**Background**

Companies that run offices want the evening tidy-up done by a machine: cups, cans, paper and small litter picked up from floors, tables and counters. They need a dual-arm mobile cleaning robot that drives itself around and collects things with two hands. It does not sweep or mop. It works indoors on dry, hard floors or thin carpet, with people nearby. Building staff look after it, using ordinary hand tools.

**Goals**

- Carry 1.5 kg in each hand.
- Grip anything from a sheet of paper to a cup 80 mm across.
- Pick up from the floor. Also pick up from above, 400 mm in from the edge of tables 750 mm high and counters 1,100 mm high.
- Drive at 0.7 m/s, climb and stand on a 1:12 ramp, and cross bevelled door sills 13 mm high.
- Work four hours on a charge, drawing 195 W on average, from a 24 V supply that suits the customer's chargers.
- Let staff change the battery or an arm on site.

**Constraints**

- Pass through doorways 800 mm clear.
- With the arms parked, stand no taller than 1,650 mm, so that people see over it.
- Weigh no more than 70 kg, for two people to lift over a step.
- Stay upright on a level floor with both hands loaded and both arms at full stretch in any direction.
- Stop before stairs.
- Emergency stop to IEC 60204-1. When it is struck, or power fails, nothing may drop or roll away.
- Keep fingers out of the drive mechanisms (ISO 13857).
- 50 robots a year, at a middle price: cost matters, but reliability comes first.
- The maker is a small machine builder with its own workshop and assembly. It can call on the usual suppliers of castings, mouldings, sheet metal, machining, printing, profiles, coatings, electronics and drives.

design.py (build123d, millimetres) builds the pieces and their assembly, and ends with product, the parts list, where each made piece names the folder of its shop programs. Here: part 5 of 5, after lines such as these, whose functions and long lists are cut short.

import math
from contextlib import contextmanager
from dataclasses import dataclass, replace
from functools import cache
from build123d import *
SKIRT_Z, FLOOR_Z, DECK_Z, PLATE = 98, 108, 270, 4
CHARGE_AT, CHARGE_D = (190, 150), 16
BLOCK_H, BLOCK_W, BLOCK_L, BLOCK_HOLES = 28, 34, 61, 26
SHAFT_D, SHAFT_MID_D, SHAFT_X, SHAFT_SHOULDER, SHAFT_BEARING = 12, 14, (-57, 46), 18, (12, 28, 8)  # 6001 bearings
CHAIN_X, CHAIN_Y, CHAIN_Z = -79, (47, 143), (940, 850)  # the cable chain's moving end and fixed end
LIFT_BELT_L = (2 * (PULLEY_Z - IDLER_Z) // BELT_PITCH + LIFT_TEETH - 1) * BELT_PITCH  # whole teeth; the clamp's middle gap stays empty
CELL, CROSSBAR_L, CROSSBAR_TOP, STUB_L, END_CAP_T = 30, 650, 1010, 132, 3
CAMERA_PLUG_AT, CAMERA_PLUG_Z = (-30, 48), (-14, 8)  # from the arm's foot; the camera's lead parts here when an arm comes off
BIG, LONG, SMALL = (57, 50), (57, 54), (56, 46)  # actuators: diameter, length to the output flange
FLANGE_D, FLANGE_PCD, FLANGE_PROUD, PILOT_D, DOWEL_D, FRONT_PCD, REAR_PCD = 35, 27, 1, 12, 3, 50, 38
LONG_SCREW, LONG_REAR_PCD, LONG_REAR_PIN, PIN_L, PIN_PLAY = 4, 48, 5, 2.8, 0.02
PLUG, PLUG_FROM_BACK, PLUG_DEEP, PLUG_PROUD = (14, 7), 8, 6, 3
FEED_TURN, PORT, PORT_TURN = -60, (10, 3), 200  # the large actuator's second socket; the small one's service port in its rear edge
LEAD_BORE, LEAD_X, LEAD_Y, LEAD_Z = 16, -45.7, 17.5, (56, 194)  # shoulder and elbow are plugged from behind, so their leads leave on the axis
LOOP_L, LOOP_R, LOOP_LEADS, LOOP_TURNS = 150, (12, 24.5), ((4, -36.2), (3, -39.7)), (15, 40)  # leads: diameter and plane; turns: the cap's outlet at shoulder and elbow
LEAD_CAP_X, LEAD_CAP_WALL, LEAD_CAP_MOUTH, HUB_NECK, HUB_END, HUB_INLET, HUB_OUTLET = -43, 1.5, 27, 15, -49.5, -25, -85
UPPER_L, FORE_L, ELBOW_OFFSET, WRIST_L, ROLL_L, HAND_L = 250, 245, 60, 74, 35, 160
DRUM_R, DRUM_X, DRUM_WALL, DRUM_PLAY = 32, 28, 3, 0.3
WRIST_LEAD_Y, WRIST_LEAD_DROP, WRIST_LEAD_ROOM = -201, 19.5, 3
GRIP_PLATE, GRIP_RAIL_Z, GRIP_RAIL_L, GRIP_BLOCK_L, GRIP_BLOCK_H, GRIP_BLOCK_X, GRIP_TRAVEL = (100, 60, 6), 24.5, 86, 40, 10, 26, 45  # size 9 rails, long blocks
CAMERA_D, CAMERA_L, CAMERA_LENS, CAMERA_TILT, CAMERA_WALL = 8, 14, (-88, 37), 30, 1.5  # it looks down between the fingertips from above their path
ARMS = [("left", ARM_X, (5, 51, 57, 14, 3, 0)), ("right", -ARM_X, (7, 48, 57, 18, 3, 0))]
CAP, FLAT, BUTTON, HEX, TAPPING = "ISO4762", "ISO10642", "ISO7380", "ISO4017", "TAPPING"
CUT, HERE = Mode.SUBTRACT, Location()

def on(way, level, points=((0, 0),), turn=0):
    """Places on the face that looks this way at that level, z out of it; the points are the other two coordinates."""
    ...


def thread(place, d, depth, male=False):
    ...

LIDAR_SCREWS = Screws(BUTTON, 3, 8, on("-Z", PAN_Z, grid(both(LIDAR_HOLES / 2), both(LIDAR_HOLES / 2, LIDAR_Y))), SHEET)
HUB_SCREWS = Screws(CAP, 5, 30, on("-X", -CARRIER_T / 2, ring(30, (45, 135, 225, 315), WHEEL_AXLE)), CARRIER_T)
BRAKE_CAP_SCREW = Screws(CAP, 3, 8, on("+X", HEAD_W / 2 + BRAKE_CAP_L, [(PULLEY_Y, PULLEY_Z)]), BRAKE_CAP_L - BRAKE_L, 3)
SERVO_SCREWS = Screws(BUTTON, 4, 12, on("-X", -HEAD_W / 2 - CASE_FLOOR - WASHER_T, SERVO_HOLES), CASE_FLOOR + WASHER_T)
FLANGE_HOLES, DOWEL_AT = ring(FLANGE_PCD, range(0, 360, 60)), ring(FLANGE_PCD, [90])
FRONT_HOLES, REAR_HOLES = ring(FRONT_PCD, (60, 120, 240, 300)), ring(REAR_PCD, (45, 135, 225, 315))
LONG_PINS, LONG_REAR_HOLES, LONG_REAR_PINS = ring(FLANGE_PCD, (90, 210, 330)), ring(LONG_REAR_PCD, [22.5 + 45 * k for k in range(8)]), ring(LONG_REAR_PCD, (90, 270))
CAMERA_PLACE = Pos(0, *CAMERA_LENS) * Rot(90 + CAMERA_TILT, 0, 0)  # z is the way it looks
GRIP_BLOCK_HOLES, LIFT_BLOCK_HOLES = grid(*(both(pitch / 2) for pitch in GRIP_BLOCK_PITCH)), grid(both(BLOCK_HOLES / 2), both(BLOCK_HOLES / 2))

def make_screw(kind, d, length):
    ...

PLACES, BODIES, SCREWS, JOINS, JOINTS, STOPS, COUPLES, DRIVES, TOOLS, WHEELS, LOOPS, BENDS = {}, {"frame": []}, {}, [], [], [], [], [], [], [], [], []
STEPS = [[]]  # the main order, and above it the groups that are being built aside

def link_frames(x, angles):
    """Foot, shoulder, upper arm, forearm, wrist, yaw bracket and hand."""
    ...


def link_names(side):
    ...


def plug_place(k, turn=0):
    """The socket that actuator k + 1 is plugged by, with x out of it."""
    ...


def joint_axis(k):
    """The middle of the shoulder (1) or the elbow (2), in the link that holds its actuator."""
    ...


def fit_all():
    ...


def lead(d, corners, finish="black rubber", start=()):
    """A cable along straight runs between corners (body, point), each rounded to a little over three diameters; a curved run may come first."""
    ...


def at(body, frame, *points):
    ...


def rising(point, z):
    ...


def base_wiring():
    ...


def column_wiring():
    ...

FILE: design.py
def arm_wiring(side, x, angles):
    """At shoulder and elbow the leads wind in their spirals; at the wrist's pitch they cross the axis; at base, yaw and roll a loop lets them wind round the actuator."""
    frames, links = link_frames(x, angles), link_names(side)
    on_link = lambda k, *points: at(links[k], frames[k], *points)

    def plug(k, pole, out, turn=0):
        """One of the leads of actuator k + 1's plug, and how far it runs straight out."""
        return at(links[k], frames[k] * plug_place(k, turn) * Pos(PLUG_PROUD, 3.5 * pole, 0), (0, 0, 0), (out, 0, 0))

    def from_chain(dy, z, end):
        """From the chain's moving end, along the back of the crossbar."""
        lane = CHAIN_X + 2.6 * math.copysign(1, x)
        return at("lift", HERE, *rising((lane, CHAIN_Y[0] + dy, CHAIN_Z[0]), z + 10), (lane - 2, -60, z + 10), (lane - 2, end.Y, z), (end.X, end.Y, z))

    def to_hub(k, usb, far):
        """In by the neck of the hub; the power lead goes on to the plug."""
        ends = [(LEAD_X, far, -2), (LEAD_X, HUB_NECK / 2 - 2, -2)] if usb else [(LEAD_X, far, 1.5), (LEAD_X, -3, 1.5), (-DRUM_X, -3, 1.5)]
        return at(links[k], frames[k] * joint_axis(k) * Rot(HUB_INLET, 0, 0), *ends)

    def from_hub(k, usb, reach, onward):
        """From the hub's nose round the spiral, out of the cap, and on."""
        (d, plane), (inner, outer), cap = LOOP_LEADS[usb], LOOP_R, frames[k + 1] * Rot(LOOP_TURNS[k - 1], 0, 0)
        wrap = 360 + LOOP_TURNS[k - 1] - HUB_OUTLET + (angles[1] - 90, 90 - angles[2])[k - 1]
        bulge = 6 * ((LOOP_L / math.radians(wrap) - inner) / (outer - inner) - 0.5)
        point = lambda s: (cap * Rot((s - 1) * wrap, 0, 0) * Pos(plane, inner + (outer - inner) * (s + bulge * s * (1 - s)))).position
        spiral = [[links[k + (s > 0.5)], tuple(point(s)), tuple((point(s + 0.001) - point(s)).normalized())] for s in (n / 9 for n in range(9))]
        return lead(d, at(links[k + 1], cap, (plane, outer, 0), (plane, outer, reach)) + onward, start=spiral)

    def upper_arm(usb, gap, lane):
        low, high = LEAD_Z[0] + gap, LEAD_Z[1] - gap
        inside = on_link(2, (LOOP_LEADS[usb][1], LEAD_Y, low), (lane, LEAD_Y, low), (lane, LEAD_Y, high), (-36 - 4 * usb, LEAD_Y, high))
        return from_hub(1, usb, LEAD_CAP_MOUTH + 3, inside + to_hub(2, usb, 58 - 10 * usb))

    def forearm(usb, gap, onward):
        z = ELBOW_OFFSET + gap
        return from_hub(2, usb, 54 + gap, on_link(3, (-36 - 3 * usb, -42, z), (-18, -62, z)) + onward)

    under = ELBOW_OFFSET - WRIST_LEAD_DROP
    feed, loop = plug(0, 0, 18, FEED_TURN)[::-1], on_link(0, (*CAMERA_PLUG_AT, 19), (-37, 94, 32), (-49, 80, 62))
    plug_in, plug_out = (on_link(0, (*CAMERA_PLUG_AT, z)) for z in CAMERA_PLUG_Z)
    to_camera = [*on_link(3, (-18, -174, ELBOW_OFFSET + 2.2), (-42, -196, ELBOW_OFFSET + 2.2), (-50, -FORE_L, ELBOW_OFFSET - 36)),
                 *on_link(4, (-52, 6, 20), (-50, -24, 62), (-56, -48, 44)), *on_link(5, (-58, 60, 0), (-48, 8, -28), (-37, 4, -72)),
                 *on_link(6, (-45, -16, -68), (-44, -16, 14), (-16, -24, 36), (0, -46, 44)), *at(links[6], frames[6] * CAMERA_PLACE, (0, 0, -CAMERA_L - 10), (0, 0, -CAMERA_L))]
    return [lead(5, from_chain(2, 990, feed[0][1]) + feed),
            lead(4, plug(0, 0, 24) + on_link(0, (-32, 94, 32), (-44, 80, 62)) + to_hub(1, False, 40)),
            upper_arm(False, -2.5, -2),
            forearm(False, -2, on_link(3, (-18, -140, ELBOW_OFFSET - 2), (-18, -170, under + 1.5), (13, -192, under + 1)) + plug(3, -1, 12, FEED_TURN)[::-1]),
            lead(4, plug(3, 1, 6, FEED_TURN) + on_link(3, (6, WRIST_LEAD_Y, under), (-43, WRIST_LEAD_Y, under), (-46, -FORE_L, ELBOW_OFFSET - 42)) + on_link(4, (-46, 6, 20), (-42, -20, 62)) + plug(4, -1, 18)[::-1]),
            lead(4, plug(4, 1, 18) + on_link(4, (-50, -48, 44)) + on_link(5, (-53, 78, 4)) + plug(5, -1, 18)[::-1]),
            lead(4, plug(5, 1, 16) + on_link(5, (-32, 2, -68)) + on_link(6, (-38, -16, -66)) + plug(6, 0, 16)[::-1]),
            lead(3, from_chain(-3, 985, loop[0][1]) + plug_in), lead(3, plug_out + loop + to_hub(1, True, 40)), upper_arm(True, 3, -6.5), forearm(True, 2.2, to_camera)]


def wiring():
    return base_wiring() + column_wiring() + [cable for arm in ARMS for cable in arm_wiring(*arm)]


# ---------------------------------------------------------------- pieces
MILLED, EXTRUDED, BENT, NYLON = "aluminium 6061-T6", "aluminium 6063-T6", "aluminium 5052-H32", "PA12"
BLACK, SILVER, GREY, WHITE, DYED = "#1b1a1a paint", "aluminium", "#9a9791 paint", "#ebe7df paint", "#1d1c1c plastic"
MADE = [(MILLED, "#1b1a1a anodised aluminium", ["Arm foot", "Shoulder drum", "Shoulder yoke", "Shoulder cheek", "Elbow drum", "Elbow yoke", "Elbow cheek", "Wrist drum", "Pitch bracket", "Yaw bracket", "Gripper cup", "Gripper plate", "Finger rack", "Wheel carrier", "Pivot bracket"]),
        (MILLED, SILVER, ["Pinion hub", "Pivot beam", "Battery runner", "Column foot", "Column cap", "Truss", "Head block", "Belt case", "Idler fork", "Buffer post", "Long buffer post", "Carriage plate", "Belt block", "Carriage wing", "Carriage bridge", "Spring bracket", "Damper block"]),
        (EXTRUDED, SILVER, ["Frame rail", "Frame post", "Deck rail", "Column", "Column cover", "Stub beam", "Crossbar", "Upper arm tube", "Forearm tube"]),
        (BENT, SILVER, ["Electronics tray", "Head lid", "Belt case lid", "Belt clamp"]),
        (BENT, GREY, ["Shell", "Service panel"]), (BENT, "#3a332e paint", ["Deck"]), (BENT, BLACK, ["Drive housing", "Sensor bracket"]),
        ("mild steel S235", "zinc steel", ["Floor plate"]), ("structural steel S355", "zinc steel", ["Castor arm"]), ("mild steel S235", "zinc steel", ["Switch bracket", "Pad plate"]),
        ("stainless steel 303", "stainless steel", ["Lift shaft", "Idler axle", "Pinion"]),
        (NYLON, WHITE, ["Upper arm front cover", "Upper arm rear cover", "Forearm top cover", "Forearm under cover", "Socket plate"]),
        (NYLON, DYED, ["Elbow cap", "Wrist cap", "Finger", "Brake cap", "Chain anchor", "Junction box", "Gripper cover", "Camera bar", "Lead hub", "Lead cap"]), (NYLON, "yellow paint", ["Stop box"]),
        ("rubber NBR", "black rubber", ["Finger pad"]),
        ("FR4", "green", ["Power board", "Column board"])]


def folder(piece):
    return piece.lower().replace(" ", "_")


def bought(name, material, finish, grams, threads=(), **more):
    return {"bought": name, "material": material, "finish": finish, "grams": grams, **({"threads": list(threads)} if threads else {}), **more}

def bought_pieces():
    steel, plastic, alloy = ("steel", "zinc steel"), ("ABS", DYED), ("aluminium", BLACK)
    female = lambda places, d, depth: [thread(place, d, depth) for place in places]
    fine = lambda d, top, depth, male: [{**thread(Pos(0, 0, top), d, depth, male), "pitch": 1}]
    pieces = {name: {"bought": f"{s.kind} {name.split()[-1]}", "finish": "zinc steel" if s.kind != CAP else "blackened steel"} for name, s in SCREWS.items()}
    for kind, size, gear, holds, case, output in (("Large", BIG, "40:1, 9 N m rated, 27 peak, crossed-roller output bearing for 50 N m of tilt", 20, 345, 75),
                                                  ("Long", LONG, "80:1, 18 N m rated, 45 peak", 40, 375, 82), ("Small", SMALL, "10:1, 3 N m rated, 7 peak", 5, 270, 60)):
        name = f"actuator 24 V, planetary {gear}, spring-applied brake for {holds} N m, two encoders, CAN driver, {size[0]} x {size[1]}"
        rear, screw = (LONG_REAR_HOLES, LONG_SCREW) if size == LONG else (REAR_HOLES, 3)
        pieces[kind + " actuator case"] = bought(name, *alloy, case, female(on("+Z", -FLANGE_PROUD, FRONT_HOLES) + on("-Z", -size[1], rear), 3, 7))
        pieces[kind + " actuator output"] = bought(name, "steel", "steel", output, female(on("+Z", 0, FLANGE_HOLES), screw, 8.5) + female(on("+Z", 2), 3, 8))
    damper, chain = "hydraulic damper 15 x 12 stroke, eyes 6, 800 N, pushes in at 40 N a mm/s until its relief valve opens at 400 N, and pulls out freely", "cable chain 15 x 27, radius 48, 32 links of 20, with two end brackets"
    switch = "battery main switch 100 A, flange 2 x M5 at 58, two M6 studs under a cover, with long knob and front plate"
    castor, hub = "swivel castor 80 x 32 with brake, stem M10 x 16, 70 kg", "hub motor wheel 140 x 42, 24 V 100 W, 5 N m rated, 12 peak, spring-applied brake 4 N m, Hall sensors and encoder"
    servo, brake = "geared servo actuator 24 V 100 W, planetary 10:1, 5 N m rated, 10 peak, holding brake 6 N m, absolute encoder, CAN driver", "spring-applied servo brake 3.2 N m, 24 V 10 W, 62 x 32"
    lift, grip, idler = "profile rail 15 x 1040 with two carriages, 11.4 kN", "profile rail miniature 9 x 86 with long carriage, 2.55 kN, 18.6 N m in pitch", "toothed idler HTD 5M, 20 teeth, on two sealed ball bearings"
    pieces.update({
        "Actuator plug": bought("keyed plug XT30 2+2, 15 A", "PA6", DYED, 3),
        "Gripper rail": bought(grip, "bearing steel", "blackened steel", 32),
        "Gripper block": bought(grip, "bearing steel", "blackened steel", 26, female(on("+Z", GRIP_BLOCK_H, GRIP_BLOCK_HOLES), 3, 3.2)),
        "Camera": bought("bullet camera USB 5 V 1 W, 8 x 14, with its lead", *alloy, 4),
        "Camera plug": bought("latched four-pole plug and socket for a USB lead, 12 x 10 x 22, on a clip for slot-8 profile", "PA6", DYED, 8),
        "Joint bearing inner": bought("ball bearing 6704-2RS, 20 x 27 x 4", "bearing steel", "steel", 2),
        "Joint bearing outer": bought("ball bearing 6704-2RS, 20 x 27 x 4", "bearing steel", "steel", 4),
        "Shaft bearing inner": {"bought": "BEARING 6001"}, "Shaft bearing outer": {"bought": "BEARING 6001"},
        "Finger insert": {"bought": "INSERT M3x6"}, "Chain insert": {"bought": "INSERT M3x6"}, "Cheek pin": {"bought": "ISO2338 3x10"}, "Nut M4": {"bought": "ISO4032 M4"},
        "Servo washer": bought("thick washer DIN 7349 M4, 4.3 x 12 x 1.6", *steel, 1.2),
        "Stub cap": bought("end cap for slot-8 profile 60 x 60, with ribbed pegs", "PA6", DYED, 16), "Crossbar cap": bought("end cap for slot-8 profile 30 x 60, with ribbed pegs", "PA6", DYED, 7),
        "Cable bush": bought("cable grommet 4 x 6.1 x 6", "rubber", "black rubber", 0.2), "Box grommet": bought("cable entry grommet 36 x 28 with cord grip", "rubber", "black rubber", 3),
        "Pinion washer": bought("large washer ISO 7093 M4", *steel, 0.8), "Pulley washer": bought("large washer ISO 7093 M5", *steel, 1.8),
        "Lift rail": bought(lift, "bearing steel", "ground steel", 1505),
        "Lift block": bought(lift, "bearing steel", "ground steel", 180, female(on("+Z", BLOCK_H, LIFT_BLOCK_HOLES), 4, 5.5)),
        "Lift pulley": bought("toothed pulley 20-5M-20, bored 14 with keyway 5", "aluminium", SILVER, 45),
        "Drive pulley": bought("toothed pulley 24-5M-15, bored 12 with keyway 4, its hub's end turned to 17", "aluminium", SILVER, 55),
        "Idler wheel": bought(idler, "aluminium", SILVER, 35), "Idler sleeve": bought(idler, "steel", "steel", 32),
        "Lift belt": bought(f"timing belt HTD 5M, 20 wide, steel cords, {LIFT_BELT_L} long, its ends in the clamp", "rubber", "black rubber", 190, flexible=True),
        "Drive belt": bought("timing belt HTD 5M, 15 wide, endless, 280 long", "rubber", "black rubber", 16, flexible=True),
        "Lift servo case": bought(servo, *alloy, 520, SERVO_SCREWS.threads(8)),
        "Lift servo shaft": bought(servo, "steel", "steel", 70, female(on("-Z", SHAFT_X[0]), 5, 12)),
        "Brake body": bought(brake, "steel", "blackened steel", 480, BRAKE_CAP_SCREW.threads(8)), "Brake disc": bought(brake, "steel", "steel", 55),
        "Key": bought("parallel key DIN 6885 A 4 x 4 x 14", "steel C45", "steel", 1.6), "Wide key": bought("parallel key DIN 6885 A 5 x 5 x 14", "steel C45", "steel", 2.5),
        "Buffer": bought("rubber buffer 15 x 15 with stud M4 x 6, 51 N/mm", "rubber", "black rubber", 5, [thread(HERE, 4, 6, True)]),
        "Rocker spring": bought("rubber buffer 15 x 20 with stud M4 x 6, 38 N/mm", "rubber", "black rubber", 6, [thread(HERE, 4, 6, True)]),
        "Damper body": bought(damper, "steel", "blackened steel", 55), "Damper rod": bought(damper, "steel", "chrome", 20),
        "Shoulder screw": bought("shoulder screw 6 x 10, M5, ISO 7379, 12.9", "alloy steel 12.9", "blackened steel", 5.9, [thread(Pos(0, 0, -2.4), 5, 7.1, True)]),
        "Chain moving end": bought(chain, "PA6", DYED, 4.5), "Chain fixed end": bought(chain, "PA6", DYED, 4.3),
        "Limit switch": bought("flat inductive limit switch 24 V, lead at the back", *plastic, 4),
        "Brake resistor": bought("finned braking resistor 5 ohm 100 W with its chopper", "aluminium", SILVER, 450),
        "Hub motor stator": bought(hub, "steel", "steel", 1650, HUB_SCREWS.threads(12)), "Hub motor wheel": bought(hub, "rubber", "black rubber", 1100),
        "Guide bush": bought("flanged composite bush 12 x 14 x 9", "steel", "bronze", 4),
        "Castor stem": bought(castor, *steel, 90, [thread(Pos(0, 0, FLOOR_Z + 16), 10, 16, True)]), "Castor fork": bought(castor, *steel, 210),
        "Castor pedal": bought(castor, "PA6", DYED, 14), "Castor hub": bought(castor, "PP", "#a9a7a2 plastic", 80), "Castor tyre": bought(castor, "TPE", "#55524f plastic", 70),
        "Castor nut": {"bought": "ISO7040 M10"},
        "Battery": bought("lithium iron phosphate battery 24 V 35 Ah, with protection circuit and thermistor, cased, with flanges, grip and keyed socket", *plastic, 8100),
        "Battery plug": bought("keyed battery plug, two poles, 24 V 60 A", "PA6", DYED, 30),
        "Computer": bought("embedded computer 19 V 60 W with inertial sensor and three CAN ports", *alloy, 870),
        "Wheel driver": bought("two-channel hub motor driver 24 V, 2 x 15 A, CAN, with stop input and two brake outputs", *alloy, 260),
        "Router": bought("wireless router 12 V 5 W", *plastic, 140),
        "Fuse holder": bought("fuse holder with bolt-down fuse 60 A 32 V", *plastic, 70),
        "Converter": bought("DC converter 24 V to 19, 12 and 5 V, 120 W", *alloy, 190),
        "Safety relay": bought("two-channel safety relay 24 V, with three safety contacts and a signal contact, monitored reset and feedback loop", "PA6", "yellow plastic", 150),
        "Contactor": bought("DC contactor 60 A with mirror contact, coil 24 V with suppressor", *plastic, 180),
        "Lidar": bought("planar lidar 5 V 2 W, 76 x 76 x 38", *plastic, 170, LIDAR_SCREWS.threads(8)),
        "Edge sensor": bought("snap-in time-of-flight sensor 5 V, 8 x 8 zones, field 90 degrees", *plastic, 6), "Front camera": bought("snap-in camera USB 5 V 1 W", *plastic, 6),
        "Main switch": bought(switch, "PA6", "#8f8c88 plastic", 190), "Switch plate": bought(switch, "PA6", "#8f8c88 plastic", 5),
        "Stop button": bought("emergency stop button, two opening contacts, 22 mm", "PA6", "red plastic", 45, fine(22, 0, 9, True)),
        "Reset button": bought("push button, one closing contact, 22 mm", "PA6", "blue plastic", 30, fine(22, 0, 9, True)),
        "Charging socket": bought("charging socket 24 V 10 A with a contact that the plug opens, and cap, 16 mm", *plastic, 25, fine(CHARGE_D, 0, 11, True)),
        "Panel nut": bought("panel nut M22 x 1", "PA6", DYED, 2, fine(22, 4, 4, False)), "Socket nut": bought("panel nut M16 x 1", "PA6", DYED, 2, fine(CHARGE_D, 4, 4, False)),
        "Column socket": bought("snap-in power socket, two poles, 24 V 40 A", "PA6", DYED, 18), "Column plug": bought("keyed power plug, two poles, 24 V 40 A", "PVC", DYED, 35),
        "Signal socket": bought("snap-in signal socket, 30 poles, screened", "PA6", DYED, 18), "Signal plug": bought("keyed signal plug, 30 poles, screened", "PVC", DYED, 35),
        "Slot nut M4": bought("T-slot nut, slot 6, M4, slide-in", *steel, 2.3, [thread(Pos(0, 0, 1), 4, 4.4)]),
        "Slot nut M5": bought("T-slot nut, slot 6, M5, slide-in", *steel, 2.6, [thread(Pos(0, 0, 1), 5, 4.4)]),
        "Slot nut M6": bought("T-slot nut, slot 8, M6, slide-in", *steel, 9, [thread(Pos(0, 0, 1), 6, 6.5)]),
        "Shaft spacer": bought("steel spacer ring 14 x 17 x 2.1", *steel, 1),
        "Board spacer": bought("aluminium spacer 3.2 x 6 x 6", "aluminium", SILVER, 0.4)})
    return pieces


def copies(piece):
    screws = SCREWS.get(piece)
    shape = make_screw(screws.kind, screws.d, screws.length) if screws else globals()["make_" + folder(piece)]()
    return [place * shape for place in PLACES[piece]]


def arms_move(seconds, left, right, **more):
    moves = {name: value for (side, *_), values in zip(ARMS, (left, right)) for name, value in zip(link_names(side)[1:], values)}
    return {"move": {**moves, **more}, "seconds": seconds}


if __name__ == "__main__":
    fit_all()
    assembly = Compound(children=[
        *copies("Floor plate"),  # Floor plate
        *copies("Pivot beam"),  # Pivot beam
        *copies("Wheel carrier"),  # Wheel carrier
        *copies("Guide bush"),  # Guide bush
        *copies("Pivot bracket"),  # Pivot bracket
        *copies("Idler axle"),  # Idler axle
        *copies("Pulley washer"),  # Pulley washer
        *copies("Hub motor stator"),  # Hub motor stator
        *copies("Hub motor wheel"),  # Hub motor wheel
        *copies("Castor arm"),  # Castor arm
        *copies("Spring bracket"),  # Spring bracket
        *copies("Rocker spring"),  # Rocker spring
        *copies("Damper block"),  # Damper block
        *copies("Damper body"),  # Damper body
        *copies("Damper rod"),  # Damper rod
        *copies("Shoulder screw"),  # Shoulder screw
        *copies("Castor stem"),  # Castor stem
        *copies("Castor fork"),  # Castor fork
        *copies("Castor pedal"),  # Castor pedal
        *copies("Castor hub"),  # Castor hub
        *copies("Castor tyre"),  # Castor tyre
        *copies("Castor nut"),  # Castor nut
        *copies("Battery runner"),  # Battery runner
        *copies("Computer"),  # Computer
        *copies("Router"),  # Router
        *copies("Converter"),  # Converter
        *copies("Safety relay"),  # Safety relay
        *copies("Contactor"),  # Contactor
        *copies("Electronics tray"),  # Electronics tray
        *copies("Wheel driver"),  # Wheel driver
        *copies("Fuse holder"),  # Fuse holder
        *copies("Board spacer"),  # Board spacer
        *copies("Power board"),  # Power board
        *copies("Frame rail"),  # Frame rail
        *copies("Frame post"),  # Frame post
        *copies("Drive housing"),  # Drive housing
        *copies("Lidar"),  # Lidar
        *copies("Edge sensor"),  # Edge sensor
        *copies("Front camera"),  # Front camera
        *copies("Sensor bracket"),  # Sensor bracket
        *copies("Slot nut M4"),  # Slot nut M4
        *copies("Slot nut M5"),  # Slot nut M5
        *copies("Shell"),  # Shell
        *copies("Main switch"),  # Main switch
        *copies("Switch plate"),  # Switch plate
        *copies("Switch bracket"),  # Switch bracket
        *copies("Nut M4"),  # Nut M4
        *copies("Panel nut"),  # Panel nut
        *copies("Deck"),  # Deck
        *copies("Charging socket"),  # Charging socket
        *copies("Socket nut"),  # Socket nut
        *copies("Socket plate"),  # Socket plate
        *copies("Column socket"),  # Column socket
        *copies("Signal socket"),  # Signal socket
        *copies("Deck rail"),  # Deck rail
        *copies("Column"),  # Column
        *copies("Cable bush"),  # Cable bush
        *copies("Truss"),  # Truss
        *copies("Limit switch"),  # Limit switch
        *copies("Lift rail"),  # Lift rail
        *copies("Lift block"),  # Lift block
        *copies("Column foot"),  # Column foot
        *copies("Buffer post"),  # Buffer post
        *copies("Long buffer post"),  # Long buffer post
        *copies("Buffer"),  # Buffer
        *copies("Head block"),  # Head block
        *copies("Lift pulley"),  # Lift pulley
        *copies("Lift shaft"),  # Lift shaft
        *copies("Wide key"),  # Wide key
        *copies("Shaft spacer"),  # Shaft spacer
        *copies("Shaft bearing inner"),  # Shaft bearing inner
        *copies("Shaft bearing outer"),  # Shaft bearing outer
        *copies("Key"),  # Key
        *copies("Column cap"),  # Column cap
        *copies("Idler fork"),  # Idler fork
        *copies("Idler sleeve"),  # Idler sleeve
        *copies("Idler wheel"),  # Idler wheel
        *copies("Carriage plate"),  # Carriage plate
        *copies("Belt block"),  # Belt block
        *copies("Lift belt"),  # Lift belt
        *copies("Belt clamp"),  # Belt clamp
        *copies("Brake body"),  # Brake body
        *copies("Brake disc"),  # Brake disc
        *copies("Brake cap"),  # Brake cap
        *copies("Belt case"),  # Belt case
        *copies("Lift servo case"),  # Lift servo case
        *copies("Lift servo shaft"),  # Lift servo shaft
        *copies("Servo washer"),  # Servo washer
        *copies("Drive pulley"),  # Drive pulley
        *copies("Drive belt"),  # Drive belt
        *copies("Belt case lid"),  # Belt case lid
        *copies("Head lid"),  # Head lid
        *copies("Column cover"),  # Column cover
        *copies("Brake resistor"),  # Brake resistor
        *copies("Junction box"),  # Junction box
        *copies("Column board"),  # Column board
        *copies("Box grommet"),  # Box grommet
        *copies("Stop box"),  # Stop box
        *copies("Stop button"),  # Stop button
        *copies("Reset button"),  # Reset button
        *copies("Column plug"),  # Column plug
        *copies("Signal plug"),  # Signal plug
        *copies("Battery"),  # Battery
        *copies("Battery plug"),  # Battery plug
        *copies("Service panel"),  # Service panel
        *copies("Carriage wing"),  # Carriage wing
        *copies("Chain anchor"),  # Chain anchor
        *copies("Chain insert"),  # Chain insert
        *copies("Chain moving end"),  # Chain moving end
        *copies("Chain fixed end"),  # Chain fixed end
        *copies("Stub beam"),  # Stub beam
        *copies("Carriage bridge"),  # Carriage bridge
        *copies("Slot nut M6"),  # Slot nut M6
        *copies("Crossbar"),  # Crossbar
        *copies("Stub cap"),  # Stub cap
        *copies("Crossbar cap"),  # Crossbar cap
        *copies("Camera plug"),  # Camera plug
        *copies("Arm foot"),  # Arm foot
        *copies("Large actuator case"),  # Large actuator case
        *copies("Large actuator output"),  # Large actuator output
        *copies("Actuator plug"),  # Actuator plug
        *copies("Shoulder drum"),  # Shoulder drum
        *copies("Long actuator case"),  # Long actuator case
        *copies("Long actuator output"),  # Long actuator output
        *copies("Shoulder yoke"),  # Shoulder yoke
        *copies("Joint bearing inner"),  # Joint bearing inner
        *copies("Joint bearing outer"),  # Joint bearing outer
        *copies("Shoulder cheek"),  # Shoulder cheek
        *copies("Cheek pin"),  # Cheek pin
        *copies("Lead hub"),  # Lead hub
        *copies("Lead cap"),  # Lead cap
        *copies("Upper arm tube"),  # Upper arm tube
        *copies("Elbow drum"),  # Elbow drum
        *copies("Upper arm front cover"),  # Upper arm front cover
        *copies("Upper arm rear cover"),  # Upper arm rear cover
        *copies("Elbow yoke"),  # Elbow yoke
        *copies("Forearm tube"),  # Forearm tube
        *copies("Wrist drum"),  # Wrist drum
        *copies("Forearm under cover"),  # Forearm under cover
        *copies("Forearm top cover"),  # Forearm top cover
        *copies("Elbow cheek"),  # Elbow cheek
        *copies("Elbow cap"),  # Elbow cap
        *copies("Wrist cap"),  # Wrist cap
        *copies("Pitch bracket"),  # Pitch bracket
        *copies("Small actuator case"),  # Small actuator case
        *copies("Small actuator output"),  # Small actuator output
        *copies("Yaw bracket"),  # Yaw bracket
        *copies("Gripper cup"),  # Gripper cup
        *copies("Gripper plate"),  # Gripper plate
        *copies("Pinion hub"),  # Pinion hub
        *copies("Pinion"),  # Pinion
        *copies("Pinion washer"),  # Pinion washer
        *copies("Gripper rail"),  # Gripper rail
        *copies("Gripper block"),  # Gripper block
        *copies("Finger"),  # Finger
        *copies("Finger insert"),  # Finger insert
        *copies("Finger pad"),  # Finger pad
        *copies("Pad plate"),  # Pad plate
        *copies("Finger rack"),  # Finger rack
        *copies("Gripper cover"),  # Gripper cover
        *copies("Camera bar"),  # Camera bar
        *copies("Camera"),  # Camera
        *copies("Countersunk screw M2.5x8"),  # Countersunk screw M2.5x8
        *copies("Countersunk screw M3x8"),  # Countersunk screw M3x8
        *copies("Countersunk screw M3x10"),  # Countersunk screw M3x10
        *copies("Countersunk screw M3x12"),  # Countersunk screw M3x12
        *copies("Countersunk screw M3x14"),  # Countersunk screw M3x14
        *copies("Countersunk screw M3x16"),  # Countersunk screw M3x16
        *copies("Countersunk screw M4x12"),  # Countersunk screw M4x12
        *copies("Countersunk screw M4x14"),  # Countersunk screw M4x14
        *copies("Countersunk screw M4x16"),  # Countersunk screw M4x16
        *copies("Countersunk screw M4x20"),  # Countersunk screw M4x20
        *copies("Countersunk screw M5x35"),  # Countersunk screw M5x35
        *copies("Countersunk screw M6x20"),  # Countersunk screw M6x20
        *copies("Countersunk screw M6x25"),  # Countersunk screw M6x25
        *copies("Countersunk screw M8x30"),  # Countersunk screw M8x30
        *copies("Hexagon screw M5x20"),  # Hexagon screw M5x20
        *copies("Cap screw M2x8"),  # Cap screw M2x8
        *copies("Cap screw M2x12"),  # Cap screw M2x12
        *copies("Cap screw M2.5x10"),  # Cap screw M2.5x10
        *copies("Cap screw M3x5"),  # Cap screw M3x5
        *copies("Cap screw M3x8"),  # Cap screw M3x8
        *copies("Cap screw M3x12"),  # Cap screw M3x12
        *copies("Cap screw M3x20"),  # Cap screw M3x20
        *copies("Cap screw M4x10"),  # Cap screw M4x10
        *copies("Cap screw M4x12"),  # Cap screw M4x12
        *copies("Cap screw M4x16"),  # Cap screw M4x16
        *copies("Cap screw M4x25"),  # Cap screw M4x25
        *copies("Cap screw M5x10"),  # Cap screw M5x10
        *copies("Cap screw M5x16"),  # Cap screw M5x16
        *copies("Cap screw M5x20"),  # Cap screw M5x20
        *copies("Cap screw M5x22"),  # Cap screw M5x22
        *copies("Cap screw M5x30"),  # Cap screw M5x30
        *copies("Cap screw M6x25"),  # Cap screw M6x25
        *copies("Cap screw M6x45"),  # Cap screw M6x45
        *copies("Button screw M2.5x8"),  # Button screw M2.5x8
        *copies("Button screw M3x8"),  # Button screw M3x8
        *copies("Button screw M3x12"),  # Button screw M3x12
        *copies("Button screw M4x6"),  # Button screw M4x6
        *copies("Button screw M4x8"),  # Button screw M4x8
        *copies("Button screw M4x10"),  # Button screw M4x10
        *copies("Button screw M4x12"),  # Button screw M4x12
        *copies("Button screw M5x12"),  # Button screw M5x12
        *copies("Button screw M5x14"),  # Button screw M5x14
        *copies("Tapping screw 2.2x6.5"),  # Tapping screw 2.2x6.5
        *copies("Tapping screw 2.2x9.5"),  # Tapping screw 2.2x9.5
    ])

    product = {
        "name": "Two-arm mobile cleaning robot",
        "yearly": 50,
        "pieces": {**{piece: {"folder": folder(piece), "material": material, "finish": finish} for material, finish, names in MADE for piece in names}, **bought_pieces()},
        "bodies": BODIES,
        "joins": JOINS,
        "joints": JOINTS,
        "stops": STOPS,
        "loops": LOOPS,
        "bends": BENDS,
        "couples": COUPLES,
        "drives": DRIVES,
        # The payload asks 15 N m of the elbow and 5.5 of the wrist's pitch. The shoulder holds it without end to 550 out, and the empty arm (16.5 N m)
        # at full stretch; the payload at full stretch (27.5 N m), or held by the wrist's yaw with the hand on its side (3.3 N m), is for a short time.
        "tools": TOOLS,
        # As drawn the drive wheels carry 160 to 200 of its 605 N: it takes a ramp of 1:12 and stands braked on it, crosses a bevelled sill at 0.3 m/s,
        # and stops from 0.8 m/s in 0.3 m. With both loaded arms stretched forward, 90 N m hold it back against 59; with both swung behind, 19 N m keep
        # its nose down, and the rocker springs make up for the column's lean. The controller ramps at 0.5 m/s2, backs at 0.3 m/s, and lets a shoulder
        # yield above 30 N m; with more than 7 N m of load on a shoulder it creeps at 0.1 m/s, and only on a level floor.
        "rolls": {"along": [0, -1, 0], "wheels": WHEELS},
        "cables": wiring(),
        "order": STEPS[0],
        "show": [arms_move(1.2, (20, 25, 15, 10, -20, 40, 0), (-30, 25, 15, 10, 20, -40, 0), roll=300),
                 arms_move(1.8, (-15, 144, 51, -11, 0, 90, 0), (5, 147, 51, -15, 0, -90, 0), lift=-505),
                 arms_move(0.5, (-15, 144, 51, -11, 0, 90, 200), (5, 147, 51, -15, 0, -90, 200)),
                 arms_move(1.7, (55, 35, 30, 20, 35, 0, 200), (-70, 35, 30, 20, -35, 0, 200), lift=200),
                 arms_move(0.5, (55, 35, 30, 45, 35, 0, 0), (-70, 35, 30, 45, -35, 0, 0)),
                 arms_move(1.2, (0,) * 7, (0,) * 7, lift=0, roll=0)],
        "spec": {"size": [CROSSBAR_L + 2 * END_CAP_T, None, 1480], "volts": 24, "watts": 195, "run_hours": 4,
                 "grams": 54000},
    }
